We need a life-size humanoid that performs for visitors at our science centres. It greets people, points, talks, moves its eyes and mouth, and takes a bow. It never walks, so it can stay on a stand. Our own exhibit workshop will build about 15 a year, and the centres' technicians will look after them with ordinary hand tools. Aim for €25,000 each in parts and bought-in work.

It should be as tall as an adult, roughly 1.6 to 1.9 m, and wear a normal size L T-shirt in the centre's colours. Leave the arms and legs looking like machinery, because visitors like to see how a body works. An arm should get from hanging to pointing straight ahead in under two seconds, and each hand should manage a 0.2 kg prop. The whole thing, stand included, has to go through a doorway 800 mm wide and 2 m high and weigh no more than 55 kg, so that two people can lift it over a step. It'll run most of the day, indoors.

Visitors stay behind a barrier a metre from the stand, and the hands mustn't reach it. Someone will climb over sooner or later, so the arms should give when they're pushed, and the figure mustn't topple if somebody leans on its shoulders with 100 N. We can drill the hall floors. We want a stop button on the stand and another on the operator's console. When either is hit, the arms should come down gently and the body shouldn't slump. Each site has 230 V sockets, a network point and clean compressed air at 6 bar or more on a G1/4 thread. Keep it to about 200 W in a normal show.

The designer's answer:

**1. What the brief asks of the joints**

The worst arm load is an arm held straight out with a prop. I allow 2.4 kg for the arm, centred 0.25 m out, and 0.2 kg at 0.66 m. That is 5.9 + 1.3 = 7.2 N m at the shoulder. The body above the waist comes to about 16 kg. A lean of 100 N at the shoulders, 0.43 m above the waist joint, adds 43 N m there.

**2. Legs that only stand**

Driven legs would add motors, mass and cost for a figure that never walks. I bolt every leg pivot tight and lock it with a second screw or a dowel. The springs and chains show visitors how a leg works, but the locked joints don't rely on them. With 100 N at the shoulders, each hip sees 53 / 2 = 27 N m. Its 5 mm dowel sits 12 mm from the pivot, so that is 2.25 kN, or 115 MPa in shear. A full bow carries the upper 16 kg about 0.08 m forward, and with both arms out adds 12.6 + 14.4 = 27 N m to the 53, which makes it about 170 MPa. The dowel crosses an 18 mm spacer, whose close hole keeps it from bending away, and the clamped M8 bolts share the load.

**3. A stand that bolts down**

The tray is 700 x 660 mm to suit the door. Standing loose, it resists a backward push with 33 kg about 0.1 m, and 16 kg 0.33 m, ahead of its rear edge. That is 84 N m, or only 55 N at the shoulders, 1.52 m up. Ballast at the very front would have to be 11 kg, which takes the total to 60 kg and breaks the limit. So two M10 anchors go through sleeves at the front of the deck. At 100 N backward each pulls about 63 N. The sleeves stand on the floor, so the screws don't crush the plywood. Whenever the anchors aren't tight, someone must hold the figure, or it must be strapped to something fixed.

**4. Arms that give when pushed**

- **Drive.** Geared motors at shoulder and elbow would be stiff to the touch and heavy. A 60 W gear motor weighs 670 g, while a pair of the longest air muscles weighs about 240 g. Ten axes therefore use opposed muscles: raise, out, twist, elbow and wrist on each side.
- **Lengths.** These follow from travel. Raising through 110° on a 25 mm radius takes 48 mm, which is 17% of a 290 mm muscle. At that end it still pulls about 500 N, giving 12.4 N m against 7.2.
- **Twist.** This is the tight one: 2.0 N m at the end of travel against 1.9 needed. That leaves nothing for friction or a heavier arm, so it isn't shown to be enough. Cutting the travel from 40° to 30° each way, with tendons 2.8 mm shorter to suit, would give about 3 N m.
- **Forearm turn.** It needs 180°. On the twist's 16 mm drum that is 50 mm of travel and a 250 mm muscle, and the forearm is only 265 mm long with its joints. A 10 W gear motor does it, through 58:18 teeth.
- **Shoulder crossing.** The tendons that move the arm out and in run through the hollow raise shaft, so raising the arm hardly disturbs them. They bend over a polished bronze trumpet of 50 mm radius, 20 times the thicker tendon's diameter.
- **Rest.** Without air each arm lies 7° out on two rubber buffers, clear of hip and thigh.

**5. A waist that holds when stopped**

Muscles here would let the body fall once the air is dumped. Two push rods with Tr10x2 screws, 85 mm behind the joint and 96 mm apart, bend the waist together and sway it against each other. The thread's lead angle is 4°, below the friction angle of bronze on steel, so the screws lock without a brake. Full bend and sway together use up to 30.6 of the 33 mm stroke each way.

Turning uses a 7.5 N m gear motor and 80:20 teeth, 30 N m before losses against a rating of 25. At the 40 N m peak the 7075 wheel's teeth carry 667 N over the 9 mm that mesh, about 115 MPa at the root. The spindle and cross are hollow, so power, network and air pass up the middle.

**6. Head, neck and hands**

Turn, nod and roll of the head share the forearm's motor, pinion and acetal gear, which gives one set of spares for five axes. Each gives about 3 N m; the whole head and neck, 1.4 kg, held 100 mm off its axis would ask 1.4. Two screens serve as eyes, and a micro servo moves the jaw.

One air cylinder pulls each finger shut by a cord through three segments. Full curl takes 19.9 of its 20 mm stroke. Thumbs are fixed.

**7. Air, wiring and stopping**

Valves sit in the chest, on each upper arm and in each palm, so only one air hose crosses each shoulder and the short hoses help speed. The regulator is set to 5.5 bar, with relief at 6. All loads at their ratings take 13.5 A at 24 V, from a 21 A supply.

Either stop button opens a safety relay that cuts the motors and valves and dumps the air. The arms sink through throttled exhausts, and the computer stays on. Eighteen axes have absolute encoders, so nothing has to home at switch-on.

**8. Making 15 a year without costly tools**

- **Laser-cut plate:** shins, feet, pelvis and chest, in 6061. Tabs and slots locate the chest and pelvis for TIG welding. The chest floor is 15 mm thick because the shoulder muscles screw into it and bend it.
- **Laser-cut and folded:** thigh plates, in 5052, which takes their 10 mm inside radius at 6 mm thickness better than 6061-T6.
- **Milled and turned:** joint forks, housings and pulleys in aluminium, shafts in stainless steel. No welded part holds a bearing seat, so welding distorts none of them.
- **Sintered PA12:** face, skull, palms, fingers and collar. Their curved shapes would each need a mould otherwise.
- **Vacuum-formed PET:** the two shallow body shells, with sloped sides that release from a simple tool.
- **Routed plywood with aluminium edging, riveted below and glued on top:** the tray.
- **Bought:** muscles, cylinders, valves, motors, bearings, computer, screens, power supply, leg springs, chains and the shirt. The motion, power, face and encoder boards are our own.

**9. Assembly and upkeep**

1. Glue and rivet the tray, wire its supply and screw down the deck.
2. Bolt on the feet and build up the legs.
3. Fit the pelvis and turntable.
4. Weld the chest, then fit muscles, shoulders, valves and boards.
5. Set the chest on the waist cross and add the push rods.
6. Build the arms on the bench, hang them and set their tendons.
7. Fit neck and head and lay the looms.
8. Set the regulator through the hatch, test for leaks, shut the hatch, try both stops and program the encoders.
9. Fit the shells and the shirt.

Muscle tendons are wound with two eyes and no knot. To renew one, a technician undoes its eye bolt and its post or pin. A hatch in the deck reaches the regulator, filter, breakers and trunk plugs.

**10. Check against the brief**

- **Greeting, talking, bowing:** the loudspeaker, eye screens, jaw and a 15° bow are in the model; the show's software is still to be written.
- **Height 1.6 to 1.9 m:** met, 1.75 m.
- **Doorway:** met, 1.85 m high and 725 mm wide over the stop button and latch catches.
- **55 kg:** met by estimate, 48.8 kg; the first one gets weighed. The tray still needs handles for the two who lift it.
- **Size L shirt:** met; the chest is about 0.9 m round, and size L is cut for 1 m or more.
- **Pointing in two seconds:** to be tested. The rated 90°/s gives one second, if the valves pass enough air.
- **0.2 kg prop:** the arm's torque is enough except in twist, where the travel has to be cut first. The grip is to be tested.
- **Hands clear of the barrier:** met; they reach less than 0.75 m past the tray at any waist angle.
- **100 N lean:** it doesn't topple when anchored; loose, it would at 55 N backward, so it must be held or strapped until both anchors are tight. The hips rely on their dowels and clamped bolts, which is to be tested, and the waist is the other weak link. Upright, a sideways lean uses 43 of the push rods' 50 N m peak. With the body swayed and an arm out it passes that peak and relies on the locked screws, which is to be tested. About 58 N m over 96 mm puts 0.6 kN on each rod, and a bow makes it up to 0.8, so the drives' static thrust rating must be checked against that first.
- **Arms that give:** to be tested. The muscles yield at shoulder, elbow and wrist, but the forearm's turn is geared.
- **Stops and gentle lowering:** the stand's button is fitted. The console's isn't in the model yet, only its socket is. It's to be a bought boxed button with two opening contacts, which comes with the figure, screws to the operator's console and plugs into the back of the tray by a 10 m M12 lead. While it's unplugged, the safety relay stays open. The sink rate is to be tested. The waist's screws lock, but the head has no brake and may nod down, which is also to be tested.
- **Hand tools:** met for tendons, valves and the forearms' gears; pressed bearings and bonded spindles go back to the workshop. A bonded spindle would trap each forearm's gear too, so the forearm has the same one as the head, with a flat and a screw. Once the wrist tendons are undone, a long key reaches the screw between the muscles. Tightened to 8 N m it clamps with about 6.7 kN, on a ring whose core radius is 3.2 mm, so the joint stays shut up to 6.7 x 3.2 = 21 N m. The elbow's muscles peak at 18 N m, which bends the spindle by about 140 MPa.
- **Machinery on show:** met; the legs, and the arms below the sleeves, have no body shells.
- **230 V, G1/4 air, network:** met, by a C14 inlet to a 100-250 V supply, a G1/4 coupling and an RJ45 socket.
- **200 W:** to be tested over a show. Everything at its rating at once draws 324 W at 24 V.
- **All-day running:** to be tested. Muscles, tendons and acetal gears are likely to wear first; 3 N m puts about 35 MPa in a gear tooth's root, near acetal's fatigue limit. The life of gears and muscles has to be worked out from the show's own torques and strokes.
- **€25,000:** not costed; parts and bought-in work must be priced before release. Fixed legs, shared neck and forearm drives, cut plate and sintered shells serve it.

The tray has catches for a transport cover, which is still to be designed. The shirt hangs 10 to 15 mm past the tray's rear edge, and the back of the level head 14 mm, so the cover must bulge there. Its height under a 2 m door and its weight have to be worked out: if it's lifted with the figure, only 55 - 48.8 = 6.2 kg is left for it and the handles.

design.py (build123d, millimetres) builds the pieces and their assembly, and ends with product, the parts list, where each made piece names the folder of its shop programs. Part 1 of 6:

FILE: design.py
import contextlib
import functools
import itertools
import math
import types

from build123d import *


# Stature and axes. The robot faces -y; its left is +x.
DECK_Z = 95
ANKLE_X, ANKLE_H = 120, 83
SHIN, THIGH, KNEE_Y, LEG_SPLAY = 408, 400, -10, 1.5
HIP_X = ANKLE_X - (SHIN + THIGH) * math.sin(math.radians(LEG_SPLAY))
HIP_Z = DECK_Z + ANKLE_H + (SHIN + THIGH) * math.cos(math.radians(LEG_SPLAY))
CROSS_Z = 1092  # waist cross
SHOULDER_X, SHOULDER_Y, SHOULDER_Z = 175, 30, 1520
UPPER_ARM, FOREARM, FOREARM_FACE = 300, 265, 66
NECK_Y, NECK_Z, NECK_H = 22, 1558, 122

ARM_REST = 7  # without air, each arm lies so far out on its buffers, clear of hip and thigh
RANGE = {"waist turn": (-20, 20), "waist bend": (-15, 15), "waist sway": (-10, 10), "neck turn": (-45, 45), "nod": (-15, 15), "head roll": (-15, 15),
         "jaw": (0, 12), "raise": (0, 110), "out": (ARM_REST, ARM_REST + 60), "twist": (-40, 40), "elbow": (0, 120), "forearm turn": (-90, 90), "wrist": (-55, 55)}
POSE = {"neck turn": -19, "nod": -7, "head roll": 0,
        "left raise": 20, "left out": ARM_REST, "left twist": 11, "left elbow": 96, "left forearm turn": 18, "left wrist": -34,
        "right raise": 41, "right out": 16, "right twist": -2, "right elbow": 117, "right forearm turn": 42, "right wrist": -46}

G_QUARTER = 13.157  # G1/4 to ISO 228
# Threads: pitch, clearance hole, cap head, button head, hexagon key, nut across flats.
PITCH = {2: 0.4, 2.5: 0.45, 3: 0.5, 4: 0.7, 5: 0.8, 6: 1, 8: 1.25, 10: 1.5, G_QUARTER: 1.337, 14: 1, 22: 1.5, 25: 1.5}
CLEAR = {2: 2.4, 2.5: 2.9, 3: 3.4, 4: 4.5, 5: 5.5, 6: 6.6, 8: 9, 10: 11}
CAP_HEAD = {2: 3.8, 2.5: 4.5, 3: 5.5, 4: 7, 5: 8.5, 6: 10, 8: 13}
BUTTON_HEAD = {3: 5.7, 4: 7.6, 5: 9.5, 6: 10.5, 8: 14}
KEY = {2: 1.5, 2.5: 2, 3: 2.5, 4: 3, 5: 4, 6: 5, 8: 6}
THIN_NUT = {3: (5.5, 1.8), 4: (7, 2), 5: (8, 2.7), 6: (10, 3), 8: (13, 4), 10: (16, 5)}
SLIP, LEAD_IN = 0.04, 0.4  # play of a pilot, off the shaft; chamfer on shaft ends and bores
SEAT_LEAD_IN, FORK_PLAY = 0.3, 0.03  # chamfer on milled seats and bosses; play at each end of a boss, which its bearings' end play takes up
EDGE_BREAK = 0.3  # chamfer on the cut edges of the leg plates, which are too long for the tumbler
BEARING_FIT = 0.01  # off a seat (M7); off a journal whose ring is clamped (g6)
KEYWAY = {3: (1.8, 1.4), 5: (3, 2.3)}  # DIN 6885: depth in the shaft and in the hub
TAB_PLAY = 0.1  # at each side of a tab that locates a plate for welding
PIN_FIT, PIN_JOURNAL_PLAY = 0.03, 0.03  # on a pin of 6 to 9 mm where it is pressed into aluminium (u6); off it where a bearing is bonded on
# All machine screws, studs and shaft nuts go in with medium threadlocker.

ALU, ALU_SHEET, ALU_HARD = "aluminium 6061-T6", "aluminium 5052-H32", "aluminium 7075-T6"
STAINLESS, NYLON, ACETAL, BRASS = "stainless steel 303", "PA12", "acetal (POM)", "brass C360"
POLISHED, BLACK, WHITE, GUNMETAL, BLACK_ANODISED = "polished aluminium", "black plastic", "#f2f2f4 plastic", "#6e6a62 paint", "#1c1c1a anodised aluminium"

# Head, from the neck's gimbal: rows of (z, half width, front, back).
HEAD_ROWS = [(-58, 5, -88, -78), (-54, 20, -100, -56), (-45, 39, -107, -22), (-27, 58, -111, 22), (-2, 71, -114, 74), (25, 77, -116, 104), (55, 80, -116, 112),
             (85, 80, -118, 106), (110, 76, -119, 92), (132, 66, -113, 70), (150, 50, -96, 40), (162, 29, -71, 4), (167, 6, -43, -27)]
HEAD_WALL, HEAD_SEAM = 2, 0.6
NOSE = [(10, 0, 24), (21, 6, 24), (34, 25, 23), (42, 26, 21), (60, 15, 17), (82, 5, 14), (102, 0, 13)]  # z, height, half width
EYE_X, EYE_Y, EYE_Z, EYE_W, EYE_H, EYE_TOE = 38, -99, 75, 44, 31, 24
CAMERA_Z, CAMERA_D = 114, 13
MOUTH_Z, MOUTH_W, MOUTH_H = -5, 46, 8
EAR_X, EAR_Y, EAR_Z, EAR_D = 85, 20, 68, 66
TEMPLE_X, TEMPLE_Y, TEMPLE_Z, SEAM_Y = 76, -28, 92, -16
FRAME_X, JAW_Y, JAW_Z = 71, -51, 5

# T-shirt: rows of (z, half width, front, back, depth of the folds).
SHIRT_ROWS = [(950, 171, -92, 108, 11), (1040, 158, -92, 118, 11), (1130, 149, -94, 126, 9), (1220, 148, -97, 128, 7), (1310, 148, -100, 130, 5), (1400, 149, -101, 130, 3),
              (1470, 149, -100, 128, 1), (1520, 148, -96, 124, 0), (1554, 146, -84, 116, 0), (1576, 130, -66, 106, 0), (1591, 96, -52, 98, 0), (1599, 78, -46, 94, 0)]
CLOTH, SHIRT_X, NECKLINE_Z, NECKLINE_D, NECKLINE_TOP, NECKBAND, NECKBAND_Z = 1.2, -7, 1680, 224, 1595, 12, 1590
COLLAR_WALL, COLLAR_SCREWS = 3, [(x, y) for x in (-100, 100) for y in (0, 30)]
# The collar shell's two rims are trimmed upright, so that its wall ends blunt: half outlines of (x, y, corner radius)
COLLAR_RIM = [(61, -78, 180), (107, -63, 40), (132, -12, 90), (130, 53, 50), (107, 83, 70), (54, 104, 180)]
COLLAR_OPENING = [(24, -71, 80), (68, -53, 50), (80, -1, 70), (81, 47, 60), (66, 78, 40), (8, 96)]

# Parts that the joints share
MUSCLE = {20: dict(stud=8, stud_l=12, cap=30, cap_h=20, tail_h=16, hose=25, sleeve=58, eye=5, tendon=2.5),
          10: dict(stud=6, stud_l=8, cap=18, cap_h=16, tail_h=12, hose=15, sleeve=42, eye=4, tendon=1.6)}
MUSCLE_NECK, MUSCLE_PORT, EYE_BOLT_L, TAKE_UP = 8, 16, 20, 2.5
# A tendon is wound endless from pre-stretched Dyneema and served, as a bowstring is, so it has two eyes and no knot. At 2.5 mm it breaks at 7 kN
# against the muscle's 1500 N, at 1.6 mm at 3 kN against 480 N. One eye is wound on the bench through an eye bolt, which screws into the muscle's tail and
# sets the length by TAKE_UP each way. The other has a post of its own, screwed across the pulley's groove. To renew a tendon, post and eye bolt are unscrewed.
CORD, TENDON_POST, POST_L, POST_EDGE = "#c8c8c4 plastic", 3, 10, 3
POST_RISE, POST_PITCH = {20: 4, 10: 3}, {20: 9, 10: 7}  # by the muscle's bore: a whole tendon passes under a post, and two between the posts
RAISE_MUSCLE, OUT_MUSCLE, IN_MUSCLE, ELBOW_MUSCLE, TWIST_MUSCLE, WRIST_MUSCLE = 290, 230, 165, 150, 148, 112  # free lengths
WORKING_BAR, RELIEF_BAR = 5.5, 6  # the regulator's setting; the relief valve's, which is the rating of muscles and valves
# Pull at 5.5 bar, in N, when shortened by 0, 10, 15 and 20%: bore 20 gives 1375, 805, 570, 340; bore 10 gives 440, 210, 125, 45.
# So the torque in N m, at mid travel and at its end, is: raise 22 and 12.4, out 22 and 17, twist 4.3 and 2, elbow 11.5 and 5 either way, wrist 2.4 and 1.
# Weight and payload ask at most: raise 7.2, out 6.4, twist 1.9, elbow 2.3 to bend and 1.8 to open, wrist 0.4.
# A muscle's drive has one rating, which holds at mid travel
IDLERS = {20: dict(r=12, rim=29, hub=14, wide=11, screw=8), 10: dict(r=8, rim=19, hub=10, wide=7, screw=5)}  # by the muscle's bore
IDLER_R, KEEPER, KEEPER_GAP, PULLEY_R, TWIST_R, DRIVE_PIN_R = IDLERS[10]["r"], 1, 0.5, 20, 16, 12
HOUSING, SPINDLE_D, SPINDLE_SOCKET, SPINDLE_COLLAR = 28, 12, 14, 15.5
SPINDLE_L, SPINDLE_HEAD, SPINDLE_SPANNER = HOUSING + SPINDLE_SOCKET - 0.2, 2.5, 13
NECK_SPINDLE_L, NECK_SPINDLE_FLAT, NECK_FLAT_START, NECK_WASHER = HOUSING + 18, 4.5, HOUSING - 0.3, 1.6
SHAFT_FLAT, SHAFT_SOCKET, PULLEY_FLAT = 0.5, {10: (5, 4), 8: (4, 3.5), 5: (2.5, 2.5)}, 24.8  # a socket by the shaft's thread: across flats, depth
# Set screws that clock a pivot shaft, and so its magnet, to the moving link: thread, length, places along the shaft.
SHOULDER_CLOCK, ELBOW_CLOCK, WRIST_CLOCK = (4, 10, (-9.5, 9.5)), (4, 8, (-8, 8)), (3, 4, (-7, 7))
GEAR_TEETH, PINION_TEETH, GEAR_HUB, GEAR_H, PINION_H = 58, 18, 4, 12, 8.5  # module 1
GEAR_CENTRES = (GEAR_TEETH + PINION_TEETH) / 2
MOTOR_D, MOTOR_L, MOTOR_HOLES, MOTOR_PILOT, MOTOR_EAR, MOTOR_FLAT = 25, 54, 17, 8, 4, 2.5
SENSOR_HOLES, SENSOR_PAD, SENSOR_BOARD = [(16, 6.7), (16, -6.7)], 3, 0.8
TALL_PAD = 6  # at wrist and nod, so that the magnet stands clear of the small bearing, whose ring would shunt it
MAGNET_D, MAGNET_H, MAGNET_GAP, RING_HOLES, RING_EAR = 4, 4, 0.5, 54, 3.6
VALVE_PITCH, MANIFOLD_W, MANIFOLD_H, PORT_DEPTH, VALVE_SOCKET = 11, 26, 12, 5, 9

# Platform: the tray of a flight case.
CASE_W, CASE_D, CASE_Y, CASE_WALL, EDGING, BRACE = 700, 660, -210, 12, 1.5, 1.2
DECK, CASE_FLOOR, BATTEN_W, BATTEN_H, BATTEN_L = 18, 9, 30, 20, 560
LOW_EDGE, TOP_EDGE, TOP_LIP = 30, 20, 15
CORNER_RIVET, CORNER_RIVETS_Z, EDGE_RIVETS, EDGE_RIVET_Z = 23, (20, 42, 64), (-102, 102), 20
CATCH_X, CATCH_Z, CATCH_SCREWS = {CASE_W: 105, CASE_D: 212}, 63, (-26, 26)
DECK_SCREW_X, DECK_SCREW_IN, POST = 245, 31, 35
DECK_SCREWS = [(i * DECK_SCREW_X, CASE_Y + j * (CASE_D / 2 - DECK_SCREW_IN)) for i, j in ((-1, -1), (1, -1), (-1, 1), (0, 1), (1, 1))] + [(s * (CASE_W / 2 - DECK_SCREW_IN), CASE_Y) for s in (1, -1)]
FOOT_BOLTS, SOLE, ANCHOR_PLATE = [(-28, -200), (32, -160), (44, 0), (-44, 0)], 6, 10
BATTEN_SCREWS, BATTEN_Z = (-215, 215), DECK_Z - DECK - BATTEN_H / 2
ANCHOR_SCREWS, EARTH_STUD, EARTH_RING, EARTH_WASHER = [(158, 58), (-94, 58)], (-210, -120), 0.8, 0.5
# The robot runs only behind a barrier, 250 clear of any wall, and with its tray bolted down by two M10 floor anchors. Their cap screws go in
# from above, through sleeves that hold the deck itself, so nothing is taken apart. A push of 500 N at the shoulders pulls on each with 0.6 kN if backward, 2.3 kN if forward.
FLOOR_ANCHORS = [(x, -420) for x in (-70, 70)]
SLEEVE_D, SLEEVE_BORE, SLEEVE_FLANGE, SLEEVE_FLANGE_T, SLEEVE_CAP, SLEEVE_CAP_T = 25, 20, 38, 4, 24, 1.5
FLOOR_TIES = {"feed": (-100, 8, 0), "earth": (60, 30, 0), "mains": (208, -15, 90), "Console": (28, -20, 90), "Stop": (-130, -355, 0), "Reset": (-130, -265, 0)}  # x, y, heading
CABLE_HOLE, CABLE_HOLE_D, TRUNK_TIE = (-135, 68), 36, (-135, 0)
# The hatch gives on regulator, gauge, filter, breakers, earth screw and the trunk's three plugs. With these undone, deck and robot lift off the tray together.
HATCH, HATCH_AT, HATCH_LIP, HATCH_T = (104, 196), (-248, -52), (8, 22), 2
HATCH_SCREWS = [(0, s * (HATCH[1] / 2 + 12)) for s in (1, -1)]
SERVICE_Z, MAINS_X, SOCKETS_X = 52, 185, (40, -195, -290)  # in the back wall: console, network, air
BUTTONS_Y = (-355, -265)  # stop and reset, toward the front of the right wall
FITTING_POCKET, FITTING_PANEL = 40, 5  # 22 mm operators to IEC 60947-5-1 clamp 1 to 6 mm
VENTS = [((72, 128), 39), ((-40, -160), 39), ((275, 302), 40), ((275, 302), 62)]  # in the back wall; warm air leaves by the cable hole
SUPPLY_AT, RELAY_AT, BREAKER_AT, DUMP_VALVE_AT = (190, -200), (10, -150), (-232, -10), (-280, -100)
AIR_Z, DUMP_PORT, REGULATOR, REGULATOR_PORT, REGULATOR_STEM = SERVICE_Z - EDGING - CASE_FLOOR, 41, (32, 72, 50), 40, 10
REGULATOR_AT, REGULATOR_FEET = (DUMP_VALVE_AT[0], DUMP_VALVE_AT[1] + DUMP_PORT + REGULATOR_PORT), [(-23, -28), (-23, 12)]
SUPPLY_FEET, RELAY_FEET, BREAKER_FEET, DUMP_VALVE_FEET = [(x, y) for x in (-70, 70) for y in (-80, 80)], [(-57, 0), (57, 0)], [(0, -42), (0, 42)], [(-27, 0), (27, 0)]
SUPPLY, RELAY, BREAKER, TERMINAL_Z = (127, 230, 41), (100, 112, 23), (44, 70, 32), 14
SUPPLY_TERMINALS = {"mains": (25, 3), "24 V": (-35, 2)}
RELAY_TERMINALS = {"24 V": (42, 1, 2), "Console": (14, 1, 4), "feed": (-34, 1, 3), "Stop": (10, -1, 4), "Reset": (-25, -1, 2)}  # x, side, ways
BREAKER_FEED, BREAKER_TRUNK, BREAKER_VALVE = 18, -18, 14

# Legs, from the ankle. They have no drives. Their pivots are bolted tight, and pinned in pitch and roll, so springs and chains do no work
LEG_PLATE, SHIN_GAP, KNEE_GAP, HIP_GAP, FLARE_START, FLARE, FLARE_R = 6, 18, 24, 48, 126, 9, 10
GUSSET_Y, ANKLE_ARM, ANKLE_SEAT, ANKLE_LOCK, KNEE_LOCK, HIP_LOCK = 26, 32, -7, 24, 35, 12
# A dowel under each roll washer holds 85 N m, and the eight together 840 N sideways at the hips.
ROLL_LOCK, ROLL_DOWEL, ROLL_DOWEL_L = 10.5, 6, 16
SHIN_BARS, SHIN_SPACERS, SHIN_FRONT = [(-16, 57), (-16, 372)], [(-30.5, 89), (-30.5, 322), (46, 322), (24, 57)], -22
THIGH_SHORT, THIGH_LONG = [(-31, 48), (0, 58)], [(-35, 318), (13, 318)]  # spacers, from the knee
THIGH_TIE = 296  # slot for a cable tie
SPRING_SETTINGS = [(-33, 82), (1, 82), (-35, 106), (2, 106)]  # other places for the springs' anchors
HIP_BLOCK_X, HIP_BLOCK_Y, PIVOT_WASHER = 30, 32, 6
SPROCKET_TEETH, CHAIN_PITCH, SPROCKET_HUB, SPROCKET_W = 24, 6.35, 4.6, 2.8  # ISO 606 04C chain
LEG_SPRING, ANKLE_SPRING, ANKLE_WIRE, ANKLE_SPRING_FREE = 164, 20, 3, 72
CUP_BORE, CUP_FLOOR = 21.4, 4

# Pelvis and waist; under the shirt
PELVIS_Z, FRAME_PLATE, WAIST_BOLTS, WAIST_LOW, WAIST_HIGH = 1030, 8, 73, 990, 1036
WAIST_MODULE, WAIST_TEETH, WAIST_PINION, WAIST_MOTOR_ANGLE, WAIST_MOTOR_BOLTS = 1.5, 80, 20, 56, 35
WHEEL_Z, TURNTABLE_Z, WAIST_FLANGE, WAIST_PINION_HUB, WAIST_MOTOR_L = 1044, 1054, 80, 9, 105
WAIST_SHAFT, WAIST_KEY, WAIST_KEY_L, WAIST_KEY_Z, PELVIS_TABS = 10, 3, 16, 13.5, (78, 102)
WAIST_DOWEL, WAIST_DOWEL_R = 4, 16.5  # in the turntable: it holds the spindle against its locknut
CROSS_HALF, CROSS_BORE, TRUNNION_SPIGOT, LUG_GAP, LUG_H, LUG_T, LUG_SCREWS = 26, 28, 9, 28, 30, 10, (-10, 10)
RAM_X, RAM_Y, RAM_LOW, RAM_L, RAM_EYE, RAM_LEAD, RAM_STROKE = 48, 85, 1080, 330, 18, 2, 33
RAM_CAN, RAM_FACE, RAM_NUT, RAM_MOUTH, RAM_END = 24, 138, 192, 256, 306  # down from the upper eye
RAM_BAR_H, RAM_GUIDE, RAM_SLOT, RAM_MOTOR_L, RAM_LEADS = 27, 21, 5.8, 92, 12

# Shoulder, from its centre; under the shirt
FLANK_X, YOKE_BACK, YOKE_FLOOR, YOKE_GAP, CHEEK = -55, -41, -33, 15, 5
YOKE_SCREWS = [(y, z) for y in (-7.5, 7.5) for z in (-13.5, 13.5)]
RAISE_R, RAISE_X, RAISE_BOLTS, RAISE_CLOCK = 25, -91, 52, 55
RAISE_D, RAISE_L, RAISE_KEY, RAISE_KEY_L = 25, 61, 5, 8
FORK_HALF, FORK_SLOT, FORK_FLOOR, FORK_FOOT, FORK_NECK, TWIST_TOP = 13, 12, -28.5, -35, 18, -45
YOKE_R, SHOULDER_SHELL_R, SHOULDER_SHELL_TOP, SHOULDER_SHELL_BOSS = 19, 44, 39, 19
BUFFER_D, BUFFER_H, BUFFER_Y, BUFFER_Z, YOKE_TAIL = 10, 15, 9.5, -29, -35
FAIRLEAD_D, FAIRLEAD_BORE, FAIRLEAD_R, FAIRLEAD_THROAT, FAIRLEAD_END = 22, 11, 50, -13, -19
# Upper arm and elbow
ARM_GAP, ARM_PLATE, ELBOW_R, ELBOW_PIN_R, ELBOW_PIN_ANGLE = 20, 5, 14, 9.2, 30
ARM_SCREWS = [(y, z) for y in (-12, 12) for z in (-51, -61)]
# The muscles stand clear of each other when they swell, the elbow's to 38 across and the twist's to 21
ELBOW_MUSCLE_Y, TWIST_MUSCLE_Y, TWIST_GROOVE_Z, BULKHEAD_Z = 21, 47, FORK_FOOT - 4, -259
TWIST_IDLER_Z, IDLER_LUG = TWIST_GROOVE_Z - IDLER_R, 6  # the idlers let their tendons off level with the drum's groove
BULKHEAD_H, BULKHEAD_TOP, BULKHEAD_SCREWS, ELBOW_HALF = 20, 9, [(TWIST_MUSCLE_Y + y, -274) for y in (-5, 5)], 18
BULKHEAD_FRONT, BULKHEAD_BACK = TWIST_MUSCLE_Y - 10, TWIST_MUSCLE_Y + 10
ARM_VALVES_Z, ARM_OUTLETS = -170, (-1, 1, 1, 1, 1, -1)
# Forearm and hand
HUB_H, ROD_D, WRIST_R, WRIST_RIM, WRIST_GAP, WRIST_FLOOR, WRIST_TOP = 8, 8, 9, 26, 13, 14, 26
WRIST_CHEEK, WRIST_SLEEVE, WRIST_NOTCH = 3.9, 12, 10
ROD_L, ROD_SPIGOT, ROD_ROOT = FOREARM - FOREARM_FACE - GEAR_H - WRIST_TOP, 6, 7
FINGER_PITCH, FINGER_W, FINGER_R, KNUCKLE_Z = 19, 16, 7, -122
PHALANGES, CURL, FINGER_ARM, FINGER_SHOULDER, FINGER_TONGUE, FINGER_CHANNEL, FINGER_PIN = (36, 28, 27), 68, 3.6, 7.6, 11, 7.6, 4
# It only lifts the finger, which asks 9 N mm: it gives 14 N mm straight and 34 curled, at 480 and 1120 MPa, 46% of the wire's strength.
FINGER_SPRING = types.SimpleNamespace(wire=0.7, r=2.6, leg=10, turns=9, pitch=0.72, preload=50)
CYLINDER_X, AIR_BAR_Z, CYLINDER_D, CYLINDER_L, FINGER_STROKE, PISTON_END = -4, -46, 14, 40, 20, 65
PISTON, RETURN_SPRING_ROOM = (31, 34), 6
AIR_BAR_SCREWS, THUMB_SCREWS = (-FINGER_PITCH, FINGER_PITCH), (-63, -75)

# Chest; under the shirt
CHEST_FLOOR, CHEST_HALF, FLANK, PANEL_Y, PANEL, PANEL_Z, WEB_Y, WEB = 15, 115, 5, -22, 4, 1205, 31, 8
CHEST_Z = CROSS_Z + LUG_H + CHEST_FLOOR
FLANK_TAB, WEB_TAB, BEAM_TAB, PANEL_TABS = (-2, 28), (1450, 1474), (59, 71), [(1260, 1284), (1470, 1494)]
OUT_MUSCLES, OUT_TENDON_Z = [(24, 20), (54, 10)], 4  # x and bore
OUT_IDLERS = [(x + IDLERS[bore]["r"], WEB_Y - IDLERS[bore]["wide"] / 2, SHOULDER_Z + side * OUT_TENDON_Z - IDLERS[bore]["r"], bore) for (x, bore), side in zip(OUT_MUSCLES, (1, -1))]
CHEST_VALVES_Z, CHEST_OUTLETS, NECK_BOLTS = 1226, (1, 1, 1, 1, 0, 1, 1, 1, 1), 39
COMPUTER_AT, COMPUTER, VESA = (-4, 1306), (112, 108, 36), 75
MOTION_AT, MOTION_BOARD, POWER_AT, POWER_BOARD, BOARD, STANDOFF = [(66, 1420), (-66, 1420)], (84, 96), (-86, 1306), (40, 84), 1.6, 8
SPEAKER_AT, AMPLIFIER_AT, UNIT_EARS = (0, 1508), (58, 1508), 68
COMPUTER_PORTS = {"left board": (43, "USB-A"), "right board": (29, "USB-A"), "head": (15, "USB-A"), "sound": (-5, "jack"), "network": (-30, "RJ45")}
COMPUTER_POWER, AMPLIFIER_H, AMPLIFIER_PORTS = (-51.5, 0), 14, {"supply": (-18, 2), "sound": (0, 3), "loudspeaker": (18, 4)}
RAIL_Y, RAIL_Z, RAIL, BEAM = 63, 1492, 3, 12
SHELL_WALL, FRONT_SHELL_Y, FRONT_SHELL_DEPTH, BACK_SHELL_Y, BACK_SHELL_DEPTH = 1.6, -50, 38, 108, 12
FRONT_SHELL_SCREWS, BACK_SHELL_SCREWS = [(-84, 1490), (84, 1490), (-62, 1364), (62, 1364)], (-32, 32)

# Neck, from the gimbal's centre, and what the head's shells hide
UPRIGHT_X, UPRIGHT, UPRIGHT_SCREWS, NECK_BASE, NECK_ROD_Z, GIMBAL_X = 43.5, 4, (-6, 6), 10, -76, 31
HEAD_DECK, HEAD_BACK, HEAD_FRONT, SCREEN, SCREEN_SCREWS = 62, 34, -62, (52, 38, 5), (-15, 15)
CAMERA_Y, CAMERA_SCREWS, FACE_BOARD, FACE_BOARD_Z, HUB_Y, HUB_SCREWS, SERVO_SCREWS = -92, (-8, 8), (80, 26), 38, -16, (-26, 26), (-8.5, 19.5)
SCREEN_SOCKET, HUB_PORTS, HEAD_FLANGE = 13, (13, -13, 0), 4.5

TIE_MOUNT, TIE_MOUNT_H = 13, 4


# ---------------------------------------------------------------- Features
X, Y, Z, O = Vector(1, 0, 0), Vector(0, 1, 0), Vector(0, 0, 1), Vector(0, 0, 0)
CUT, KEEP, BOTH = Mode.SUBTRACT, Mode.INTERSECT, (1, -1)
STANDING = (Align.CENTER, Align.CENTER, Align.MIN)
OPEN_PIECES = [[]]


def piece(name, flip="y", **facts):
    """Names a piece and keeps its holes, threads and turned outline for its programs. flip: the axis along which it is its own mirror image."""
    def named(build):
        @functools.cache
        def make():
            OPEN_PIECES.append(make.features)
            shape = build()
            OPEN_PIECES.pop()
            return shape
        make.title, make.flip, make.features = name, flip, []
        make.facts = facts if "bought" in facts else {"folder": name.lower().replace(" ", "_"), **facts}
        return make
    return named


def polar(r, angle):
    return r * math.cos(math.radians(angle)), r * math.sin(math.radians(angle))


def circle_of(d, count, z=0, start=0):
    return [(*polar(d / 2, start + k * 360 / count), z) for k in range(count)]


def grid(dx, dy, z=0):
    return [(i * dx / 2, j * dy / 2, z) for i in BOTH for j in BOTH]


def spun(v, axis, angle):
    return Vector(v).rotate(Axis(O, axis), angle)


def closed(corners):
    """A face from (start, middle, end) of each corner's arc, with straight lines between them."""
    edges = []
    for (a, m, b), (following, _, _) in zip(corners, corners[1:] + corners[:1]):
        if (b - a).length > 1e-6:
            edges.append(Edge.make_three_point_arc(a, m, b))
        if (following - b).length > 1e-6:
            edges.append(Edge.make_line(b, following))
    face = Face(Wire(edges))
    return face if face.normal_at().Z > 0 else -face


def outline(*points):
    """A polygon of (x, y) or (x, y, corner radius)."""
    spots, corners = [Vector(p[0], p[1]) for p in points], []
    for k, p in enumerate(spots):
        r = points[k][2] if len(points[k]) > 2 else 0
        u, v = (spots[k - 1] - p).normalized(), (spots[(k + 1) % len(spots)] - p).normalized()
        half = math.acos(max(-1, u.dot(v))) / 2
        corners.append((p + u * (r / math.tan(half)), p + (u + v).normalized() * (r / math.sin(half) - r), p + v * (r / math.tan(half))) if r else (p, p, p))
    return closed(corners)


def mirrored(*half):
    """An outline that is symmetric about x = 0, from its right half."""
    return outline(*half, *[(-p[0], *p[1:]) for p in reversed(half) if p[0]])


def belt(*circles):
    """The outline that runs anticlockwise round circles (x, y, r); a negative radius is a hollow."""
    normals = []
    for a, b in zip(circles, circles[1:] + circles[:1]):
        normals.append(math.degrees(math.atan2(b[1] - a[1], b[0] - a[0]) - math.acos((a[2] - b[2]) / math.dist(a[:2], b[:2]))))
    corners = []
    for k, (x, y, r) in enumerate(circles):
        turn = (normals[k] - normals[k - 1]) % 360 - 360 * (r < 0)
        corners.append(tuple(Vector(x, y) + Vector(polar(r, normals[k - 1] + f * turn)) for f in (0, 0.5, 1)))
    return closed(corners)


def slab(sketch, axis, low, high, mode=Mode.ADD):
    """Extrudes a sketch along X (drawn in y, z), Y (in x, z) or Z (in x, y)."""
    plane = Plane.YZ.offset(low) if axis == X else Plane.XZ.offset(-low) if axis == Y else Plane.XY.offset(low)
    extrude(plane * sketch, high - low, dir=axis, mode=mode)


def plate(sketch, t, *windows):
    slab(sketch, Z, -t / 2, t / 2)
    for window in windows:
        slab(window, Z, -t / 2, t / 2, CUT)


def oblong(x0, x1, y0, y1, r=0):
    return outline((x0, y0, r), (x1, y0, r), (x1, y1, r), (x0, y1, r))


def block(x0, x1, y0, y1, z0, z1, r=0, mode=Mode.ADD):
    slab(oblong(x0, x1, y0, y1, r), Z, min(z0, z1), max(z0, z1), mode)


def boss(points, way, d, length, mode=Mode.ADD):
    with Locations(*[Plane(p, z_dir=way) for p in points]):
        Cylinder(d / 2, length, align=STANDING, mode=mode)


def turned(*points, mode=Mode.ADD):
    """Revolves (diameter, z) or (diameter, z, chamfer) about Z."""
    spots, path = [Vector(p[0] / 2, p[1]) for p in points], []
    for k, p in enumerate(spots):
        path += [p + (q - p).normalized() * points[k][2] for q in (spots[k - 1], spots[(k + 1) % len(spots)])] if len(points[k]) > 2 else [p]
    OPEN_PIECES[-1].append({"kind": "turned", "profile": [(p.X, p.Y) for p in path]})
    revolve(Plane.XZ * Face(Wire.make_polygon(path)), Axis.Z, mode=mode)


def ring(outside, bore, z0, z1, mode=Mode.ADD):
    turned((bore, z0), (outside, z0), (outside, z1), (bore, z1), mode=mode)


def note(kind, points, way, d, depth, **more):
    OPEN_PIECES[-1].extend({"kind": kind, "at": Vector(p), "way": Vector(way), "d": d, "depth": depth, **more} for p in points)


def drill_point(points, way, d, depth):
    with Locations(*[Plane(Vector(p) + way * depth, z_dir=way) for p in points]):
        Cone(d / 2, 0, 0.3 * d, align=STANDING, mode=CUT)


def drill(points, way, d, depth, blind=False, kind="drill"):
    boss(points, way, d, depth, CUT)
    if blind:
        drill_point(points, way, d, depth)
    note(kind, points, way, d, depth, blind=blind)


def ream(points, way, d, depth, blind=False):
    """An H7 hole; a blind one is drilled 1 deeper than it is reamed."""
    boss(points, way, d, depth, CUT)
    if blind:
        boss(points, way, d - 0.15, depth + 1, CUT)
        drill_point(points, way, d - 0.15, depth + 1)
    note("ream", points, way, d, depth, blind=blind)


def seat(point, way, d, depth):
    """A bored H7 seat with a flat shoulder."""
    drill([point], way, d, depth, kind="seat")


def lead_in(point, way, d):
    """The chamfer at the mouth of a bore."""
    with Locations(Plane(point, z_dir=way)):
        Cone(d / 2 + SEAT_LEAD_IN, d / 2 - SEAT_LEAD_IN, 2 * SEAT_LEAD_IN, align=STANDING, mode=CUT)
    note("lead-in", [point], way, d, SEAT_LEAD_IN, inside=True)


def through_seat(point, way, d, depth):
    """A reamed bearing seat with a lead-in at both ends."""
    ream([point], way, d, depth)
    lead_in(point, way, d)
    lead_in(Vector(point) + way * depth, -way, d)


def fork_boss(axis, d, gap):
    """A chamfered boss that slides in between two bearings, each of them gap from the middle."""
    half = gap - FORK_PLAY
    revolve(Plane(O, Z, Z.cross(axis)) * outline((0, -half), (d / 2 - SEAT_LEAD_IN, -half), (d / 2, SEAT_LEAD_IN - half), (d / 2, half - SEAT_LEAD_IN), (d / 2 - SEAT_LEAD_IN, half), (0, half)), Axis(O, axis))
    for side in BOTH:
        note("lead-in", [axis * (side * half)], -side * axis, d, SEAT_LEAD_IN, inside=False)


def shaft_keyway(d, width, z0, z1, side=1):
    """Along z, in the side of a shaft that faces side * x."""
    slab(belt((0, z0, width / 2), (0, z1, width / 2)), X, *sorted((side * (d / 2 - KEYWAY[width][0]), side * d)), CUT)


def hub_keyway(d, width, z0, z1, side=1):
    block(*sorted((0, side * (d / 2 + KEYWAY[width][1]))), -width / 2, width / 2, z0, z1, mode=CUT)


def tab_slot(x0, x1, y0, y1):
    return oblong(x0 - TAB_PLAY, x1 + TAB_PLAY, y0 - TAB_PLAY, y1 + TAB_PLAY)


def tap(points, way, d, depth, blind=True):
    """A tapped hole; a blind one is drilled three pitches deeper."""
    boss(points, way, d, depth, CUT)
    if blind:
        boss(points, way, d - PITCH[d], depth + 3 * PITCH[d], CUT)
        drill_point(points, way, d - PITCH[d], depth + 3 * PITCH[d])
    note("tap", points, way, d, depth, blind=blind)


def pierce(how, points, d, t):
    """Drills, reams or taps right through a plate."""
    how([(p[0], p[1], t / 2) for p in points], -Z, d, t, blind=False)


def recess(at, out, row, w, h, depth=3):
    """The mouth of a socket in a bought unit."""
    extrude(Plane(at, row, out) * oblong(-w / 2, w / 2, -h / 2, h / 2), -depth, mode=CUT)


def thread(point, way, d, length):
    note("thread", [point], way, d, length)


def threaded_end(d, shoulder, length):
    """Outline of a thread that rises from a shoulder, with its relief groove and start chamfer."""
    root, relief = round(d - 1.5 * PITCH[d], 1), 1.5 if d < 8 else 2.5
    thread((0, 0, shoulder + relief), Z, d, length - relief)
    return [(root, shoulder), (root, shoulder + relief), (d, shoulder + relief), (d, shoulder + length, 0.7 * PITCH[d])]


def teeth(module, count, backlash=0.08):
    """Involute spur teeth of 20 degrees, one of them centred on +x."""
    pitch = module * count / 2
    base, root, tip = pitch * math.cos(math.radians(20)), pitch - 1.25 * module, pitch + module
    involute = lambda r: math.sqrt(max(r / base, 1) ** 2 - 1) - math.acos(min(base / r, 1))
    half = lambda r: math.degrees((math.pi * module / 2 - backlash) / (2 * pitch) + involute(pitch) - involute(r))
    corners = []
    for k in range(count):
        spot = lambda r, side: Vector(polar(r, k * 360 / count + side * half(r)))
        flank = (max(base, root), pitch, tip)
        corners += [(spot(root, -1),) * 3, tuple(spot(r, -1) for r in flank), tuple(spot(r, 1) for r in flank[::-1]), (spot(root, 1),) * 3]
    return closed(corners)


# ---------------------------------------------------------------- Standard parts
def shank(d, length):
    return [(0, -length), (d, -length, 0.6 * PITCH[d]), (d, 0)]


def hexagon(across):
    return outline(*[polar(across / math.sqrt(3), 60 * k) for k in range(6)])


@functools.cache
def cap_screw(d, length):
    @piece(f"Cap screw M{d}x{length}", bought=f"ISO4762 M{d}x{length}")
    def make_cap_screw():
        with BuildPart() as part:
            turned(*shank(d, length), (CAP_HEAD[d], 0), (CAP_HEAD[d], d, d / 10), (0, d))
            slab(hexagon(KEY[d]), Z, 0.45 * d, d, CUT)
        return part.part
    return make_cap_screw


@functools.cache
def button_screw(d, length):
    @piece(f"Button screw M{d}x{length}", bought=f"ISO7380 M{d}x{length}", finish="zinc steel")
    def make_button_screw():
        head, high = BUTTON_HEAD[d], 0.55 * d
        with BuildPart() as part:
            turned(*shank(d, length), (head, 0), (head, 0.2 * high), (0.8 * head, 0.6 * high), (0.45 * head, high), (0, high))
            slab(hexagon(0.6 * d), Z, 0.4 * high, high, CUT)
        return part.part
    return make_button_screw


@functools.cache
def set_screw(d, length):
    @piece(f"Set screw M{d}x{length}", bought=f"ISO4026 M{d}x{length}")
    def make_set_screw():
        with BuildPart() as part:
            turned(*shank(d, length), (0, 0))
            slab(hexagon(d / 2), Z, -d / 2, 0, CUT)
        return part.part
    return make_set_screw


@functools.cache
def tapping_screw(d, length):
    @piece(f"Tapping screw {d}x{length}", bought=f"TAPPING {d}x{length}")
    def make_tapping_screw():
        with BuildPart() as part:
            turned((0, -length), (0.2 * d, -length), (d, 0.8 * d - length), (d, 0), (1.9 * d, 0), (1.9 * d, 0.83 * d, 0.33 * d), (0, 0.83 * d))
            for a, b in ((0.45 * d, 0.1 * d), (0.1 * d, 0.45 * d)):
                block(-a, a, -b, b, 0.4 * d, d, mode=CUT)
        return part.part
    return make_tapping_screw


@functools.cache
def thin_nut(d):
    @piece(f"Thin nut M{d}", bought=f"ISO4035 M{d}")
    def make_thin_nut():
        across, high = THIN_NUT[d]
        with BuildPart() as part:
            slab(hexagon(across), Z, 0, high)
            turned((d, 0), (1.2 * across, 0, 0.11 * across), (1.2 * across, high, 0.11 * across), (d, high), mode=KEEP)
        return part.part
    return make_thin_nut


@functools.cache
def dowel(d, length):
    @piece(f"Dowel {d}x{length}", bought=f"ISO2338 {d}x{length}")
    def make_dowel():
        with BuildPart() as part:
            turned((0, 0), (d, 0, d / 10), (d, length, d / 10), (0, length))
        return part.part
    return make_dowel


@functools.cache
def knurled_pin(d, length):
    @piece(f"Knurled pin {d}x{length}", bought=f"hinge pin {d}x{length} for plastics, knurled at one end", material="stainless steel", finish="stainless steel")
    def make_knurled_pin():
        with BuildPart() as part:
            turned((0, 0), (d, 0, d / 10), (d, length, d / 10), (0, length))
        return part.part
    return make_knurled_pin


@functools.cache
def parallel_key(width, length):
    @piece(f"Key {width}x{length}", bought=f"parallel key DIN 6885 B {width}x{width}x{length}", material="steel C45", finish="steel")
    def make_parallel_key():
        with BuildPart() as part:
            block(0, width, -width / 2, width / 2, 0, length)
        return part.part
    return make_parallel_key


@functools.cache
def eye_bolt(d):
    @piece(f"Eye bolt M{d}", bought=f"eye bolt M{d}x{EYE_BOLT_L}, class 8.8, fully threaded, with a rounded eye", material="steel", finish="zinc steel")
    def make_eye_bolt():
        with BuildPart() as part:
            revolve(oblong(-d / 2, d / 2, 0.4 * d, d, d / 4), Axis.X)
            turned((0, -EYE_BOLT_L), (d, -EYE_BOLT_L, 0.6 * PITCH[d]), (d, -d - 0.5), (0.8 * d, -d), (0.8 * d, -0.6 * d), (0, -0.6 * d))
            thread((0, 0, -d - 0.5), -Z, d, EYE_BOLT_L - d - 0.5)
        return part.part
    return make_eye_bolt


# Sealed ball bearings: bore, outside, width, inner ring's shoulder, flange and its thickness. A flange lies at z = 0.
BEARINGS = {"6005": (25, 47, 12, 32, 0, 0), "6805": (25, 37, 7, 28.8, 0, 0), "6901": (12, 24, 6, 15.8, 0, 0),
            "F6901": (12, 24, 6, 15.8, 26.5, 1.5), "F6900": (10, 22, 6, 13.8, 25, 1.5), "F686": (6, 13, 5, 8.2, 15, 1.1)}
WIDTH, FLANGE = ({code: sizes[k] for code, sizes in BEARINGS.items()} for k in (2, 5))


def seat_d(code):
    return BEARINGS[code][1] - BEARING_FIT


@functools.cache
def bearing_ring(code, which):
    bore, outside, width, shoulder, flange, flange_t = BEARINGS[code]
    facts = dict(bought=f"flanged ball bearing {code}-2RS, {bore}x{outside}x{width}", material="bearing steel 100Cr6", finish="steel") if flange else dict(bought=f"BEARING {code}")

    @piece(f"Bearing {code} {which}", **facts)
    def make_bearing_ring():
        with BuildPart() as part:
            ring(*((shoulder, bore) if which == "inner" else (outside, shoulder + 0.1)), 0, width)
            if flange and which == "outer":
                ring(flange, outside, 0, flange_t)
        return part.part
    return make_bearing_ring


# ---------------------------------------------------------------- Sculpted shapes
def between(rows, t):
    """The row at t, on a smooth curve that never overshoots; t is the rows' first column."""
    t = min(max(t, rows[0][0]), rows[-1][0])
    k = max(i for i in range(len(rows) - 1) if rows[i][0] <= t)
    rate = lambda i, c: (rows[i + 1][c] - rows[i][c]) / (rows[i + 1][0] - rows[i][0])

    def slope(i, c):
        p, q = rate(max(i - 1, 0), c), rate(min(i, len(rows) - 2), c)
        return 2 * p * q / (p + q) if p * q > 0 else 0
    h = rows[k + 1][0] - rows[k][0]
    f = (t - rows[k][0]) / h
    return [(1 + 2 * f) * (1 - f) ** 2 * rows[k][c] + f * (1 - f) ** 2 * h * slope(k, c) + f * f * (3 - 2 * f) * rows[k + 1][c] + f * f * (f - 1) * h * slope(k + 1, c)
            for c in range(1, len(rows[0]))]


def evened(rows, count, wall):
    """Rows at even steps along the surface, moved inward by wall."""
    run = [0, *itertools.accumulate(math.dist(a[:2], b[:2]) for a, b in zip(rows, rows[1:]))]
    fine = [between([(s, *r) for s, r in zip(run, rows)], run[-1] * k / (count - 1)) for k in range(count)]
    out = []
    for k, (z, half, front, back, *rest) in enumerate(fine):
        a, b = fine[max(k - 1, 0)], fine[min(k + 1, count - 1)]
        up, wide = (wall * (b[c] - a[c]) / math.dist(a[:2], b[:2]) for c in (0, 1))
        out.append((z + wide, half - up, front + up, back - up, *rest))
    return out


def lofted(sections):
    return Solid.make_loft([Wire([Edge.make_spline([Vector(p) for p in points], periodic=True, parameters=list(range(len(points) + 1)))]) for points in sections])


def full(v, n):
    return math.copysign(abs(v) ** (2 / n), v)


def face_relief(x, z):
    """How far nose, lips and cheeks stand out, and the eye sockets lie back."""
    swell = lambda x0, z0, wide, high: math.exp(-((abs(x) - x0) / wide) ** 2 - ((z - z0) / high) ** 2)
    height, half = between(NOSE, z)
    return height * math.exp(-abs(x / half) ** 2.4 * 1.3) + 5 * swell(0, MOUTH_Z + 6, 24, 12) + 4 * swell(46, 34, 20, 20) - 3 * swell(EYE_X - 4, EYE_Z, 20, 20)


@functools.cache
def head_body(wall=0):
    sections = []
    for z, half, front, back in evened(HEAD_ROWS, 40, wall):
        points = []
        for k in range(44):
            t = 2 * math.pi * k / 44
            t += 0.55 * math.sin(t)
            x, c = half * math.sin(t), math.cos(t)
            points.append((x, (front + back) / 2 + (back - front) / 2 * c * (1 + 0.22 * (c < 0) * abs(c) * (1 - c * c) * 2) - face_relief(x, z) * (c < 0) * c * c, z))
        sections.append(points)
    return lofted(sections)


@functools.cache
def head_shell():
    return head_body().cut(head_body(HEAD_WALL))


def eye_plane(side):
    """On the glass of an eye screen, z looking out."""
    return Plane((side * EYE_X, EYE_Y, EYE_Z), spun(X, Z, side * EYE_TOE), spun(-Y, Z, side * EYE_TOE)).offset(-6)


def mouth(gap):
    half = MOUTH_W / 2 - gap
    return outline((-half, -70), (half, -70), (half, MOUTH_Z + MOUTH_H / 2 - MOUTH_H * bool(gap), 6), (-half, MOUTH_Z + MOUTH_H / 2 - MOUTH_H * bool(gap), 6))


def shell_bosses(y, z, seat_x):
    """Pads that bear on the head frame, and sunk seats for the screws through them."""
    for side in BOTH:
        boss([(side * FRAME_X, y, z)], side * X, 10, seat_x - FRAME_X + 0.5)
        boss([(side * seat_x, y, z)], side * X, 6.4, 20, CUT)
        boss([(side * FRAME_X, y, z)], side * X, 3.3, 20, CUT)


@piece("Face mask", material=NYLON, finish=WHITE)
def make_face_mask():
    shell = head_shell()
    with BuildPart() as part:
        add(shell)
        slab(outline((-170, -41), (-62, -41, 60), (SEAM_Y + 4, 14, 40), (SEAM_Y, 50), (SEAM_Y, 180), (-170, 180)), X, -100, 100, KEEP)
        slab(mouth(0), Y, -150, -20, CUT)
        for side in BOTH:
            extrude(eye_plane(side) * oblong(-EYE_W / 2, EYE_W / 2, -EYE_H / 2, EYE_H / 2, 3), 25, mode=CUT)
        boss([(0, -90, CAMERA_Z)], -Y, CAMERA_D, 40, CUT)
        shell_bosses(TEMPLE_Y, TEMPLE_Z, TEMPLE_X)
    return part.part


@piece("Rear skull", material=NYLON, finish=WHITE)
def make_rear_skull():
    outside, inside = head_body(), head_body(HEAD_WALL)
    with BuildPart() as part:
        add(outside)
        for side in BOTH:
            ear = outline((0, 62), (EAR_D / 2 + 2, 62), (EAR_D / 2 - 1, 83, 6), (12, EAR_X + 2, 30), (0, EAR_X + 2))
            revolve(Plane((0, EAR_Y, EAR_Z), Z, side * Y) * ear, Axis((0, EAR_Y, EAR_Z), X))
        add(inside, mode=CUT)
        slab(outline((SEAM_Y + HEAD_SEAM, 180), (SEAM_Y + HEAD_SEAM, 50), (SEAM_Y + 3.5, 26, 12), (50, 30, 80), (130, 50), (130, 180)), X, -100, 100, KEEP)
        shell_bosses(EAR_Y, EAR_Z, EAR_X)
    return part.part


@piece("Jaw", material=NYLON, finish=WHITE)
def make_jaw():
    shell = head_shell()
    with BuildPart() as part:
        add(shell)
        slab(mouth(1), Y, -150, -72, KEEP)
        slab(belt((JAW_Y, JAW_Z, 6), (-106.6, -26, 4)), X, -2, 3)
        boss([(3, JAW_Y, JAW_Z)], -X, 4.8, 3, CUT)
        boss([(3, JAW_Y, JAW_Z)], -X, CLEAR[2], 5, CUT)
    return part.part


@functools.cache
def shirt_body(wall=0):
    sections = []
    for z, half, front, back, fold in evened(SHIRT_ROWS, 30, wall):
        points = []
        for k in range(56):
            t = 2 * math.pi * k / 56
            n = 2.9 - 0.5 * math.cos(t)
            r = (abs(math.sin(t)) ** n + abs(math.cos(t)) ** n) ** (-1 / n)
            wave = fold * (0.7 * math.sin(11 * t + z / 260) + 0.5 * math.sin(7 * t - z / 170))
            points.append((SHIRT_X * fold / SHIRT_ROWS[0][4] + (half * r + wave) * math.sin(t), (front + back) / 2 + ((back - front) / 2 * r + wave) * math.cos(t), z))
        sections.append(points)
    return lofted(sections)


SLEEVE_ROWS = {1: [(-176, -66, 76, -46, 84), (-140, -69, 72, -48, 81), (-100, -72, 68, -50, 78), (-50, -76, 63, -52, 72), (-10, -80, 61, -52, 64), (14, -80, 58, -47, 56), (28, -79, 53, -42, 48), (48, -76, 30, -29, 33)],
               -1: [(-200, -46, 54, -44, 88), (-150, -56, 56, -45, 80), (-100, -68, 57, -49, 72), (-50, -76, 57, -50, 68), (-10, -78, 53, -44, 66), (14, -76, 50, -40, 60), (32, -72, 48, -37, 48), (58, -62, 20, -22, 26)]}


@functools.cache
def sleeve_body(side, wall=0):
    arm, sections = LEFT if side > 0 else RIGHT, []
    for z, half, inner, outer, middle in evened([(z, (b - f) / 2, i, o, (b + f) / 2) for z, i, o, f, b in SLEEVE_ROWS[side]], 16, wall):
        points = []
        for k in range(24):
            t = 2 * math.pi * k / 24 * side + math.pi
            r = (abs(math.sin(t)) ** 2.4 + abs(math.cos(t)) ** 2.4) ** (-1 / 2.4) * (1 + 0.03 * min(1, max(0, -z / 80)) * math.sin(5 * t + z / 35))
            points.append(arm.fork.point(((inner + outer) / 2 - (outer - inner) / 2 * r * math.cos(t), middle - half * r * math.sin(t), z)))
        sections.append(points)
    with BuildPart() as part:
        add(lofted(sections))
        lies_on = [(Z, SHOULDER_SHELL_TOP), (-Y, SHOULDER_SHELL_R)] + [(X, ARM_GAP + ARM_PLATE + 2 * MANIFOLD_H)] * (arm is RIGHT)
        for out, distance in lies_on:
            boss([arm.upper.point(out * (distance + CLOTH - wall))], arm.upper.way(out), 600, 80, CUT)
    return part.part


@piece("Collar shell", material=NYLON, finish=WHITE)
def make_collar_shell():
    outside, inside, posts = shirt_body(CLOTH), shirt_body(CLOTH + COLLAR_WALL), [(*p, NECK_Z) for p in COLLAR_SCREWS]
    with BuildPart() as part:
        slab(outline((-100, NECK_Z - 8), (-40, NECK_Z + 14), (130, NECK_Z + 14), (130, NECKLINE_TOP), (-100, NECKLINE_TOP)), X, -150, 150)
        slab(mirrored(*COLLAR_RIM), Z, SHOULDER_Z, NECKLINE_Z, KEEP)
        slab(mirrored(*COLLAR_OPENING), Z, SHOULDER_Z, NECKLINE_Z, CUT)
        add(inside, mode=CUT)
        boss(posts, Z, 11, 34)
        add(outside, mode=KEEP)
        boss([(0, 0, NECKLINE_Z)], -Y, NECKLINE_D + 4, 120, CUT)
        block(-56, 56, 0, 140, NECK_Z, NECKLINE_Z, mode=CUT)  # open behind, so that it comes off with the head on
        boss(posts, Z, CLEAR[3], 4, CUT)
        boss([(x, y, z + 4) for x, y, z in posts], Z, 7, 40, CUT)
    return part.part


SHIRT = dict(bought="cotton T-shirt, size L", material="fabric", finish="#1f4fa8 fabric")


@piece("Shirt", grams=130, **SHIRT)
def make_shirt():
    outside, rooms = shirt_body(), [shirt_body(CLOTH), sleeve_body(1, CLOTH), sleeve_body(-1, CLOTH)]
    with BuildPart() as part:
        add(outside)
        hem = outline((-260, 994), (-36, 996, 80), (36, 958, 14), (92, 1032, 40), (150, 1058, 60), (260, 1064), (260, NECKBAND_Z), (-260, NECKBAND_Z))
        extrude(Plane.XZ.rotated((0, 0, 30)) * hem, 300, both=True, mode=KEEP)
        slab(outline((-72, 980), (-44, 1046, 30), (50, 1046, 50), (104, 980)), X, -260, -90, CUT)
        for room in rooms:
            add(room, mode=CUT)
        boss([(0, 0, NECKLINE_Z)], -Y, NECKLINE_D + 2 * NECKBAND, 120, CUT)
    return part.part


@piece("Shirt neckband", grams=6, **SHIRT)
def make_shirt_neckband():
    outside, inside = shirt_body(), shirt_body(CLOTH)
    with BuildPart() as part:
        block(-150, 150, -120, 150, NECKBAND_Z, NECKLINE_TOP)
        boss([(0, 0, NECKLINE_Z)], -Y, NECKLINE_D + 2 * NECKBAND, 120)
        block(-150, 150, -120, 150, NECKLINE_TOP, NECKLINE_Z + NECKLINE_D, mode=CUT)
        boss([(0, 0, NECKLINE_Z)], -Y, NECKLINE_D, 120, CUT)
        add(outside, mode=KEEP)
        add(inside, mode=CUT)
    return part.part


def sleeve(side):
    link = (LEFT if side > 0 else RIGHT).fork
    outside, rooms = sleeve_body(side), [sleeve_body(side, CLOTH), shirt_body()]
    with BuildPart() as part:
        add(outside)
        boss([link.point((0, 0, SLEEVE_ROWS[side][0][0] + 4))], link.way(-Z), 400, 20, CUT)
        for room in rooms:
            add(room, mode=CUT)
    return part.part


@piece("Left sleeve", grams=20, **SHIRT)
def make_left_sleeve():
    return sleeve(1)


@piece("Right sleeve", grams=20, **SHIRT)
def make_right_sleeve():
    return sleeve(-1)

# ---------------------------------------------------------------- Air muscles
@functools.cache
def muscle_part(bore, which, length=0):
    """A muscle stands on its stud, with its air port toward +x."""
    m = types.SimpleNamespace(**MUSCLE[bore])
    look = dict(material="aluminium", finish="aluminium") if which in ("head", "tail") else dict(material="aramid-corded chloroprene", finish=BLACK)

    @piece(f"Muscle {bore} {which} {length or ''}".strip(), bought=f"air muscle actuator of Festo {bore} mm membrane, with slim ends crimped to order, 6 bar, {1500 if bore > 10 else 480} N", **look,
           grams=round({"head": bore * bore / 10, "tail": bore * bore / 12, "membrane": length * bore / 140, "membrane end": bore / 3}[which]))
    def make_muscle_part():
        with BuildPart() as part:
            if which == "head":
                top = MUSCLE_NECK + m.cap_h
                turned(*shank(m.stud, m.stud_l)[:2], (m.stud, MUSCLE_NECK), (m.cap, MUSCLE_NECK, 1.5), (m.cap, top, 1), (m.hose - 1.4, top), (m.hose - 1.4, top + 8), (0, top + 8))
                thread((0, 0, MUSCLE_NECK), -Z, m.stud, MUSCLE_NECK + m.stud_l)
                boss([(m.cap / 2 - 1, 0, MUSCLE_PORT)], X, 10, 2, CUT)
                tap([(m.cap / 2 - 1, 0, MUSCLE_PORT)], -X, 5, PORT_DEPTH, blind=False)
                boss([(-1, 0, MUSCLE_PORT)], X, 3, m.cap / 2, CUT)
                boss([(0, 0, MUSCLE_PORT - 2)], Z, 4, m.cap_h + 8, CUT)
            elif which == "tail":
                turned((0, -8), (bore, -8), (bore, 0), (m.cap, 0, 1), (m.cap, m.tail_h, 2), (0, m.tail_h))
                tap([(0, 0, m.tail_h)], -Z, m.eye, 14)
            elif which == "membrane":
                ring(m.hose, m.hose - 1.4, 0, max(round(0.78 * length), length - m.sleeve + 6))
            else:
                ring(m.hose - 1.5, bore, -m.sleeve, 0)
        return part.part
    return make_muscle_part


def pulley_rim(r, bore=20):
    """Outline of a rim, 8 wide, whose groove holds at radius r the tendon of a muscle of that bore."""
    root, rim = 2 * r - MUSCLE[bore]["tendon"] - 0.4, 2 * (r + POST_RISE[bore] + POST_EDGE)
    return [(rim, -4, 0.3), (rim, -1.5), (root, -1.5), (root, 1.5), (rim, 1.5), (rim, 4, 0.3)]


def post_places(r, angle=90, bore=20):
    """The posts of two opposed tendons, one on each side of an angle."""
    reach = r + POST_RISE[bore]
    return [polar(reach, angle + side * math.degrees(math.asin(POST_PITCH[bore] / 2 / reach))) for side in BOTH]


def post_holes(places, out=Z):
    """A post's shank fits the flange toward out, and its thread the other."""
    drill([Vector(p) + out * 4 for p in places], -out, TENDON_POST + 0.1, 3)
    tap([Vector(p) - out * 4 for p in places], out, TENDON_POST, 2.5, blind=False)


@piece("Tendon post", bought=f"slotted headless screw with shank ISO 2342 M{TENDON_POST}x{POST_L}, 45H", material="steel", finish="blackened steel")
def make_tendon_post():
    with BuildPart() as part:
        turned(*shank(TENDON_POST, POST_L), (0, 0))
        block(-2, 2, -0.2, 0.2, -1, 0, mode=CUT)
        thread((0, 0, 3.6 - POST_L), -Z, TENDON_POST, 3.6)
    return part.part


def plain_pulley(r, bore, hub, width, pin_r):
    half = width / 2 if hub > 2 * pin_r else 4
    turned((bore, -width / 2, 0.3), (hub, -width / 2), (hub, -4), *pulley_rim(r), (hub, 4), (hub, width / 2), (bore, width / 2, 0.3))
    ream([(pin_r, 0, half)], -Z, 4.02, 2 * half)
    post_holes(post_places(r))


@piece("Shoulder pulley", flip="z", material=ALU, finish="aluminium")
def make_shoulder_pulley():
    with BuildPart() as part:
        plain_pulley(PULLEY_R, SPINDLE_D, SPINDLE_COLLAR, FORK_SLOT - 0.1, DRIVE_PIN_R)
        block(PULLEY_FLAT, 30, -15, 15, -4, 4, mode=CUT)  # clears the spindle's screw
    return part.part


@piece("Twist drum", flip="x", material=ALU, finish="aluminium")
def make_twist_drum():
    with BuildPart() as part:
        turned((FORK_NECK + 0.1, -4, 0.3), *pulley_rim(TWIST_R, 10), (FORK_NECK + 0.1, 4, 0.3))
        ream(circle_of(2 * DRIVE_PIN_R, 2, 4), -Z, 4.02, 8)  # one for each arm
        post_holes(post_places(TWIST_R, bore=10), -Z)
    return part.part


IDLER = dict(bought="grooved cord pulley 5x19x6 with a PTFE-lined plain bearing, rated 2 kN", material="steel", finish="steel")  # it takes 0.7 kN at most
LARGE_IDLER = dict(bought="grooved cord pulley 8x29x10 with a needle bearing, static rating 6 kN", material="steel", finish="steel")  # 2.1 kN at most


def idler_hub(bore):
    i = types.SimpleNamespace(**IDLERS[bore])
    with BuildPart() as part:
        ring(i.hub, i.screw, -i.wide / 2, i.wide / 2)
    return part.part


def idler_sheave(bore):
    i, cord = types.SimpleNamespace(**IDLERS[bore]), MUSCLE[bore]["tendon"]
    half = [(i.hub + 0.1, i.wide / 2 - 0.5), (i.rim, i.wide / 2 - 0.5), (i.rim, cord / 2 + 1.4), (2 * i.r - cord - 0.4, cord / 2 + 0.2)]
    with BuildPart() as part:
        turned(*[(d, -z) for d, z in half], *half[::-1])
    return part.part


def cord_keeper(bore):
    """Clamped under an idler's screw. Its finger closes the groove, so that a slack tendon stays in it."""
    i = types.SimpleNamespace(**IDLERS[bore])
    start = i.rim / 2 + KEEPER_GAP - KEEPER
    end = start + allowance(90, KEEPER, KEEPER) + i.wide - KEEPER - KEEPER_GAP
    edge = outline((-i.screw, -i.screw, 4), (i.screw, -i.screw, 2), (i.screw + 2, -3), (end, -3, 1), (end, 3, 1), (i.screw + 2, 3), (i.screw, i.screw, 2), (-i.screw, i.screw, 4))
    with BuildPart() as part:
        folded(Face(edge.outer_wire(), [Wire.make_circle(i.screw / 2 + 0.1)]), KEEPER, [(start, 90, KEEPER)])
    return part.part


@piece("Idler hub", **IDLER)
def make_idler_hub():
    return idler_hub(10)


@piece("Idler sheave", **IDLER)
def make_idler_sheave():
    return idler_sheave(10)


@piece("Cord keeper", material="stainless steel 304", finish="stainless steel")
def make_cord_keeper():
    return cord_keeper(10)


@piece("Large idler hub", **LARGE_IDLER)
def make_large_idler_hub():
    return idler_hub(20)


@piece("Large idler sheave", **LARGE_IDLER)
def make_large_idler_sheave():
    return idler_sheave(20)


@piece("Large cord keeper", material="stainless steel 304", finish="stainless steel")
def make_large_cord_keeper():
    return cord_keeper(20)


@piece("Push-in fitting", bought="push-in air fitting QSM-M5-4", material="brass", finish="nickel", grams=3)
def make_fitting():
    with BuildPart() as part:
        turned((2.2, -4), (5, -4, 0.4), (5, 0), (8, 0), (8, 10, 0.6), (6, 10), (6, 11), (8, 11), (8, 12), (2.2, 12))
        thread(O, -Z, 5, 4)
    return part.part


@piece("Blanking plug", bought="blanking plug M5 with sealing ring", material="brass", finish="nickel", grams=2)
def make_blanking_plug():
    with BuildPart() as part:
        turned(*shank(5, 4), (8, 0), (8, 3, 0.5), (0, 3))
        thread(O, -Z, 5, 4)
        slab(hexagon(2.5), Z, 0.5, 3, CUT)
    return part.part


@piece("Inlet fitting", bought="push-in air fitting QSM-M5-6", material="brass", finish="nickel", grams=5)
def make_inlet_fitting():
    with BuildPart() as part:
        turned((2.6, -4), (5, -4, 0.4), (5, 0), (10, 0), (10, 12, 0.6), (2.6, 12))
        thread(O, -Z, 5, 4)
    return part.part


@piece("Push-in elbow", bought="swivel push-in air elbow QSML-M5-4", material="PBT", finish="#2f74d0 plastic", grams=4)
def make_elbow_fitting():
    with BuildPart() as part:
        turned(*shank(5, 4), (8, 0), (8, 11.5, 1), (0, 11.5))
        thread(O, -Z, 5, 4)
        boss([(0, 0, 6.5)], X, 7.5, 12)
        boss([(0, 0, 6.5)], X, 2, 12, CUT)
        boss([(0, 0, -4)], Z, 2.2, 12, CUT)
    return part.part


def stations(count, pitch=VALVE_PITCH):
    return [(k - (count - 1) / 2) * pitch for k in range(count)]


def manifold_half(count):
    return count * VALVE_PITCH / 2 + 7


def bank_holes(count, z):
    return grid(count * VALVE_PITCH + 5, 16, z)
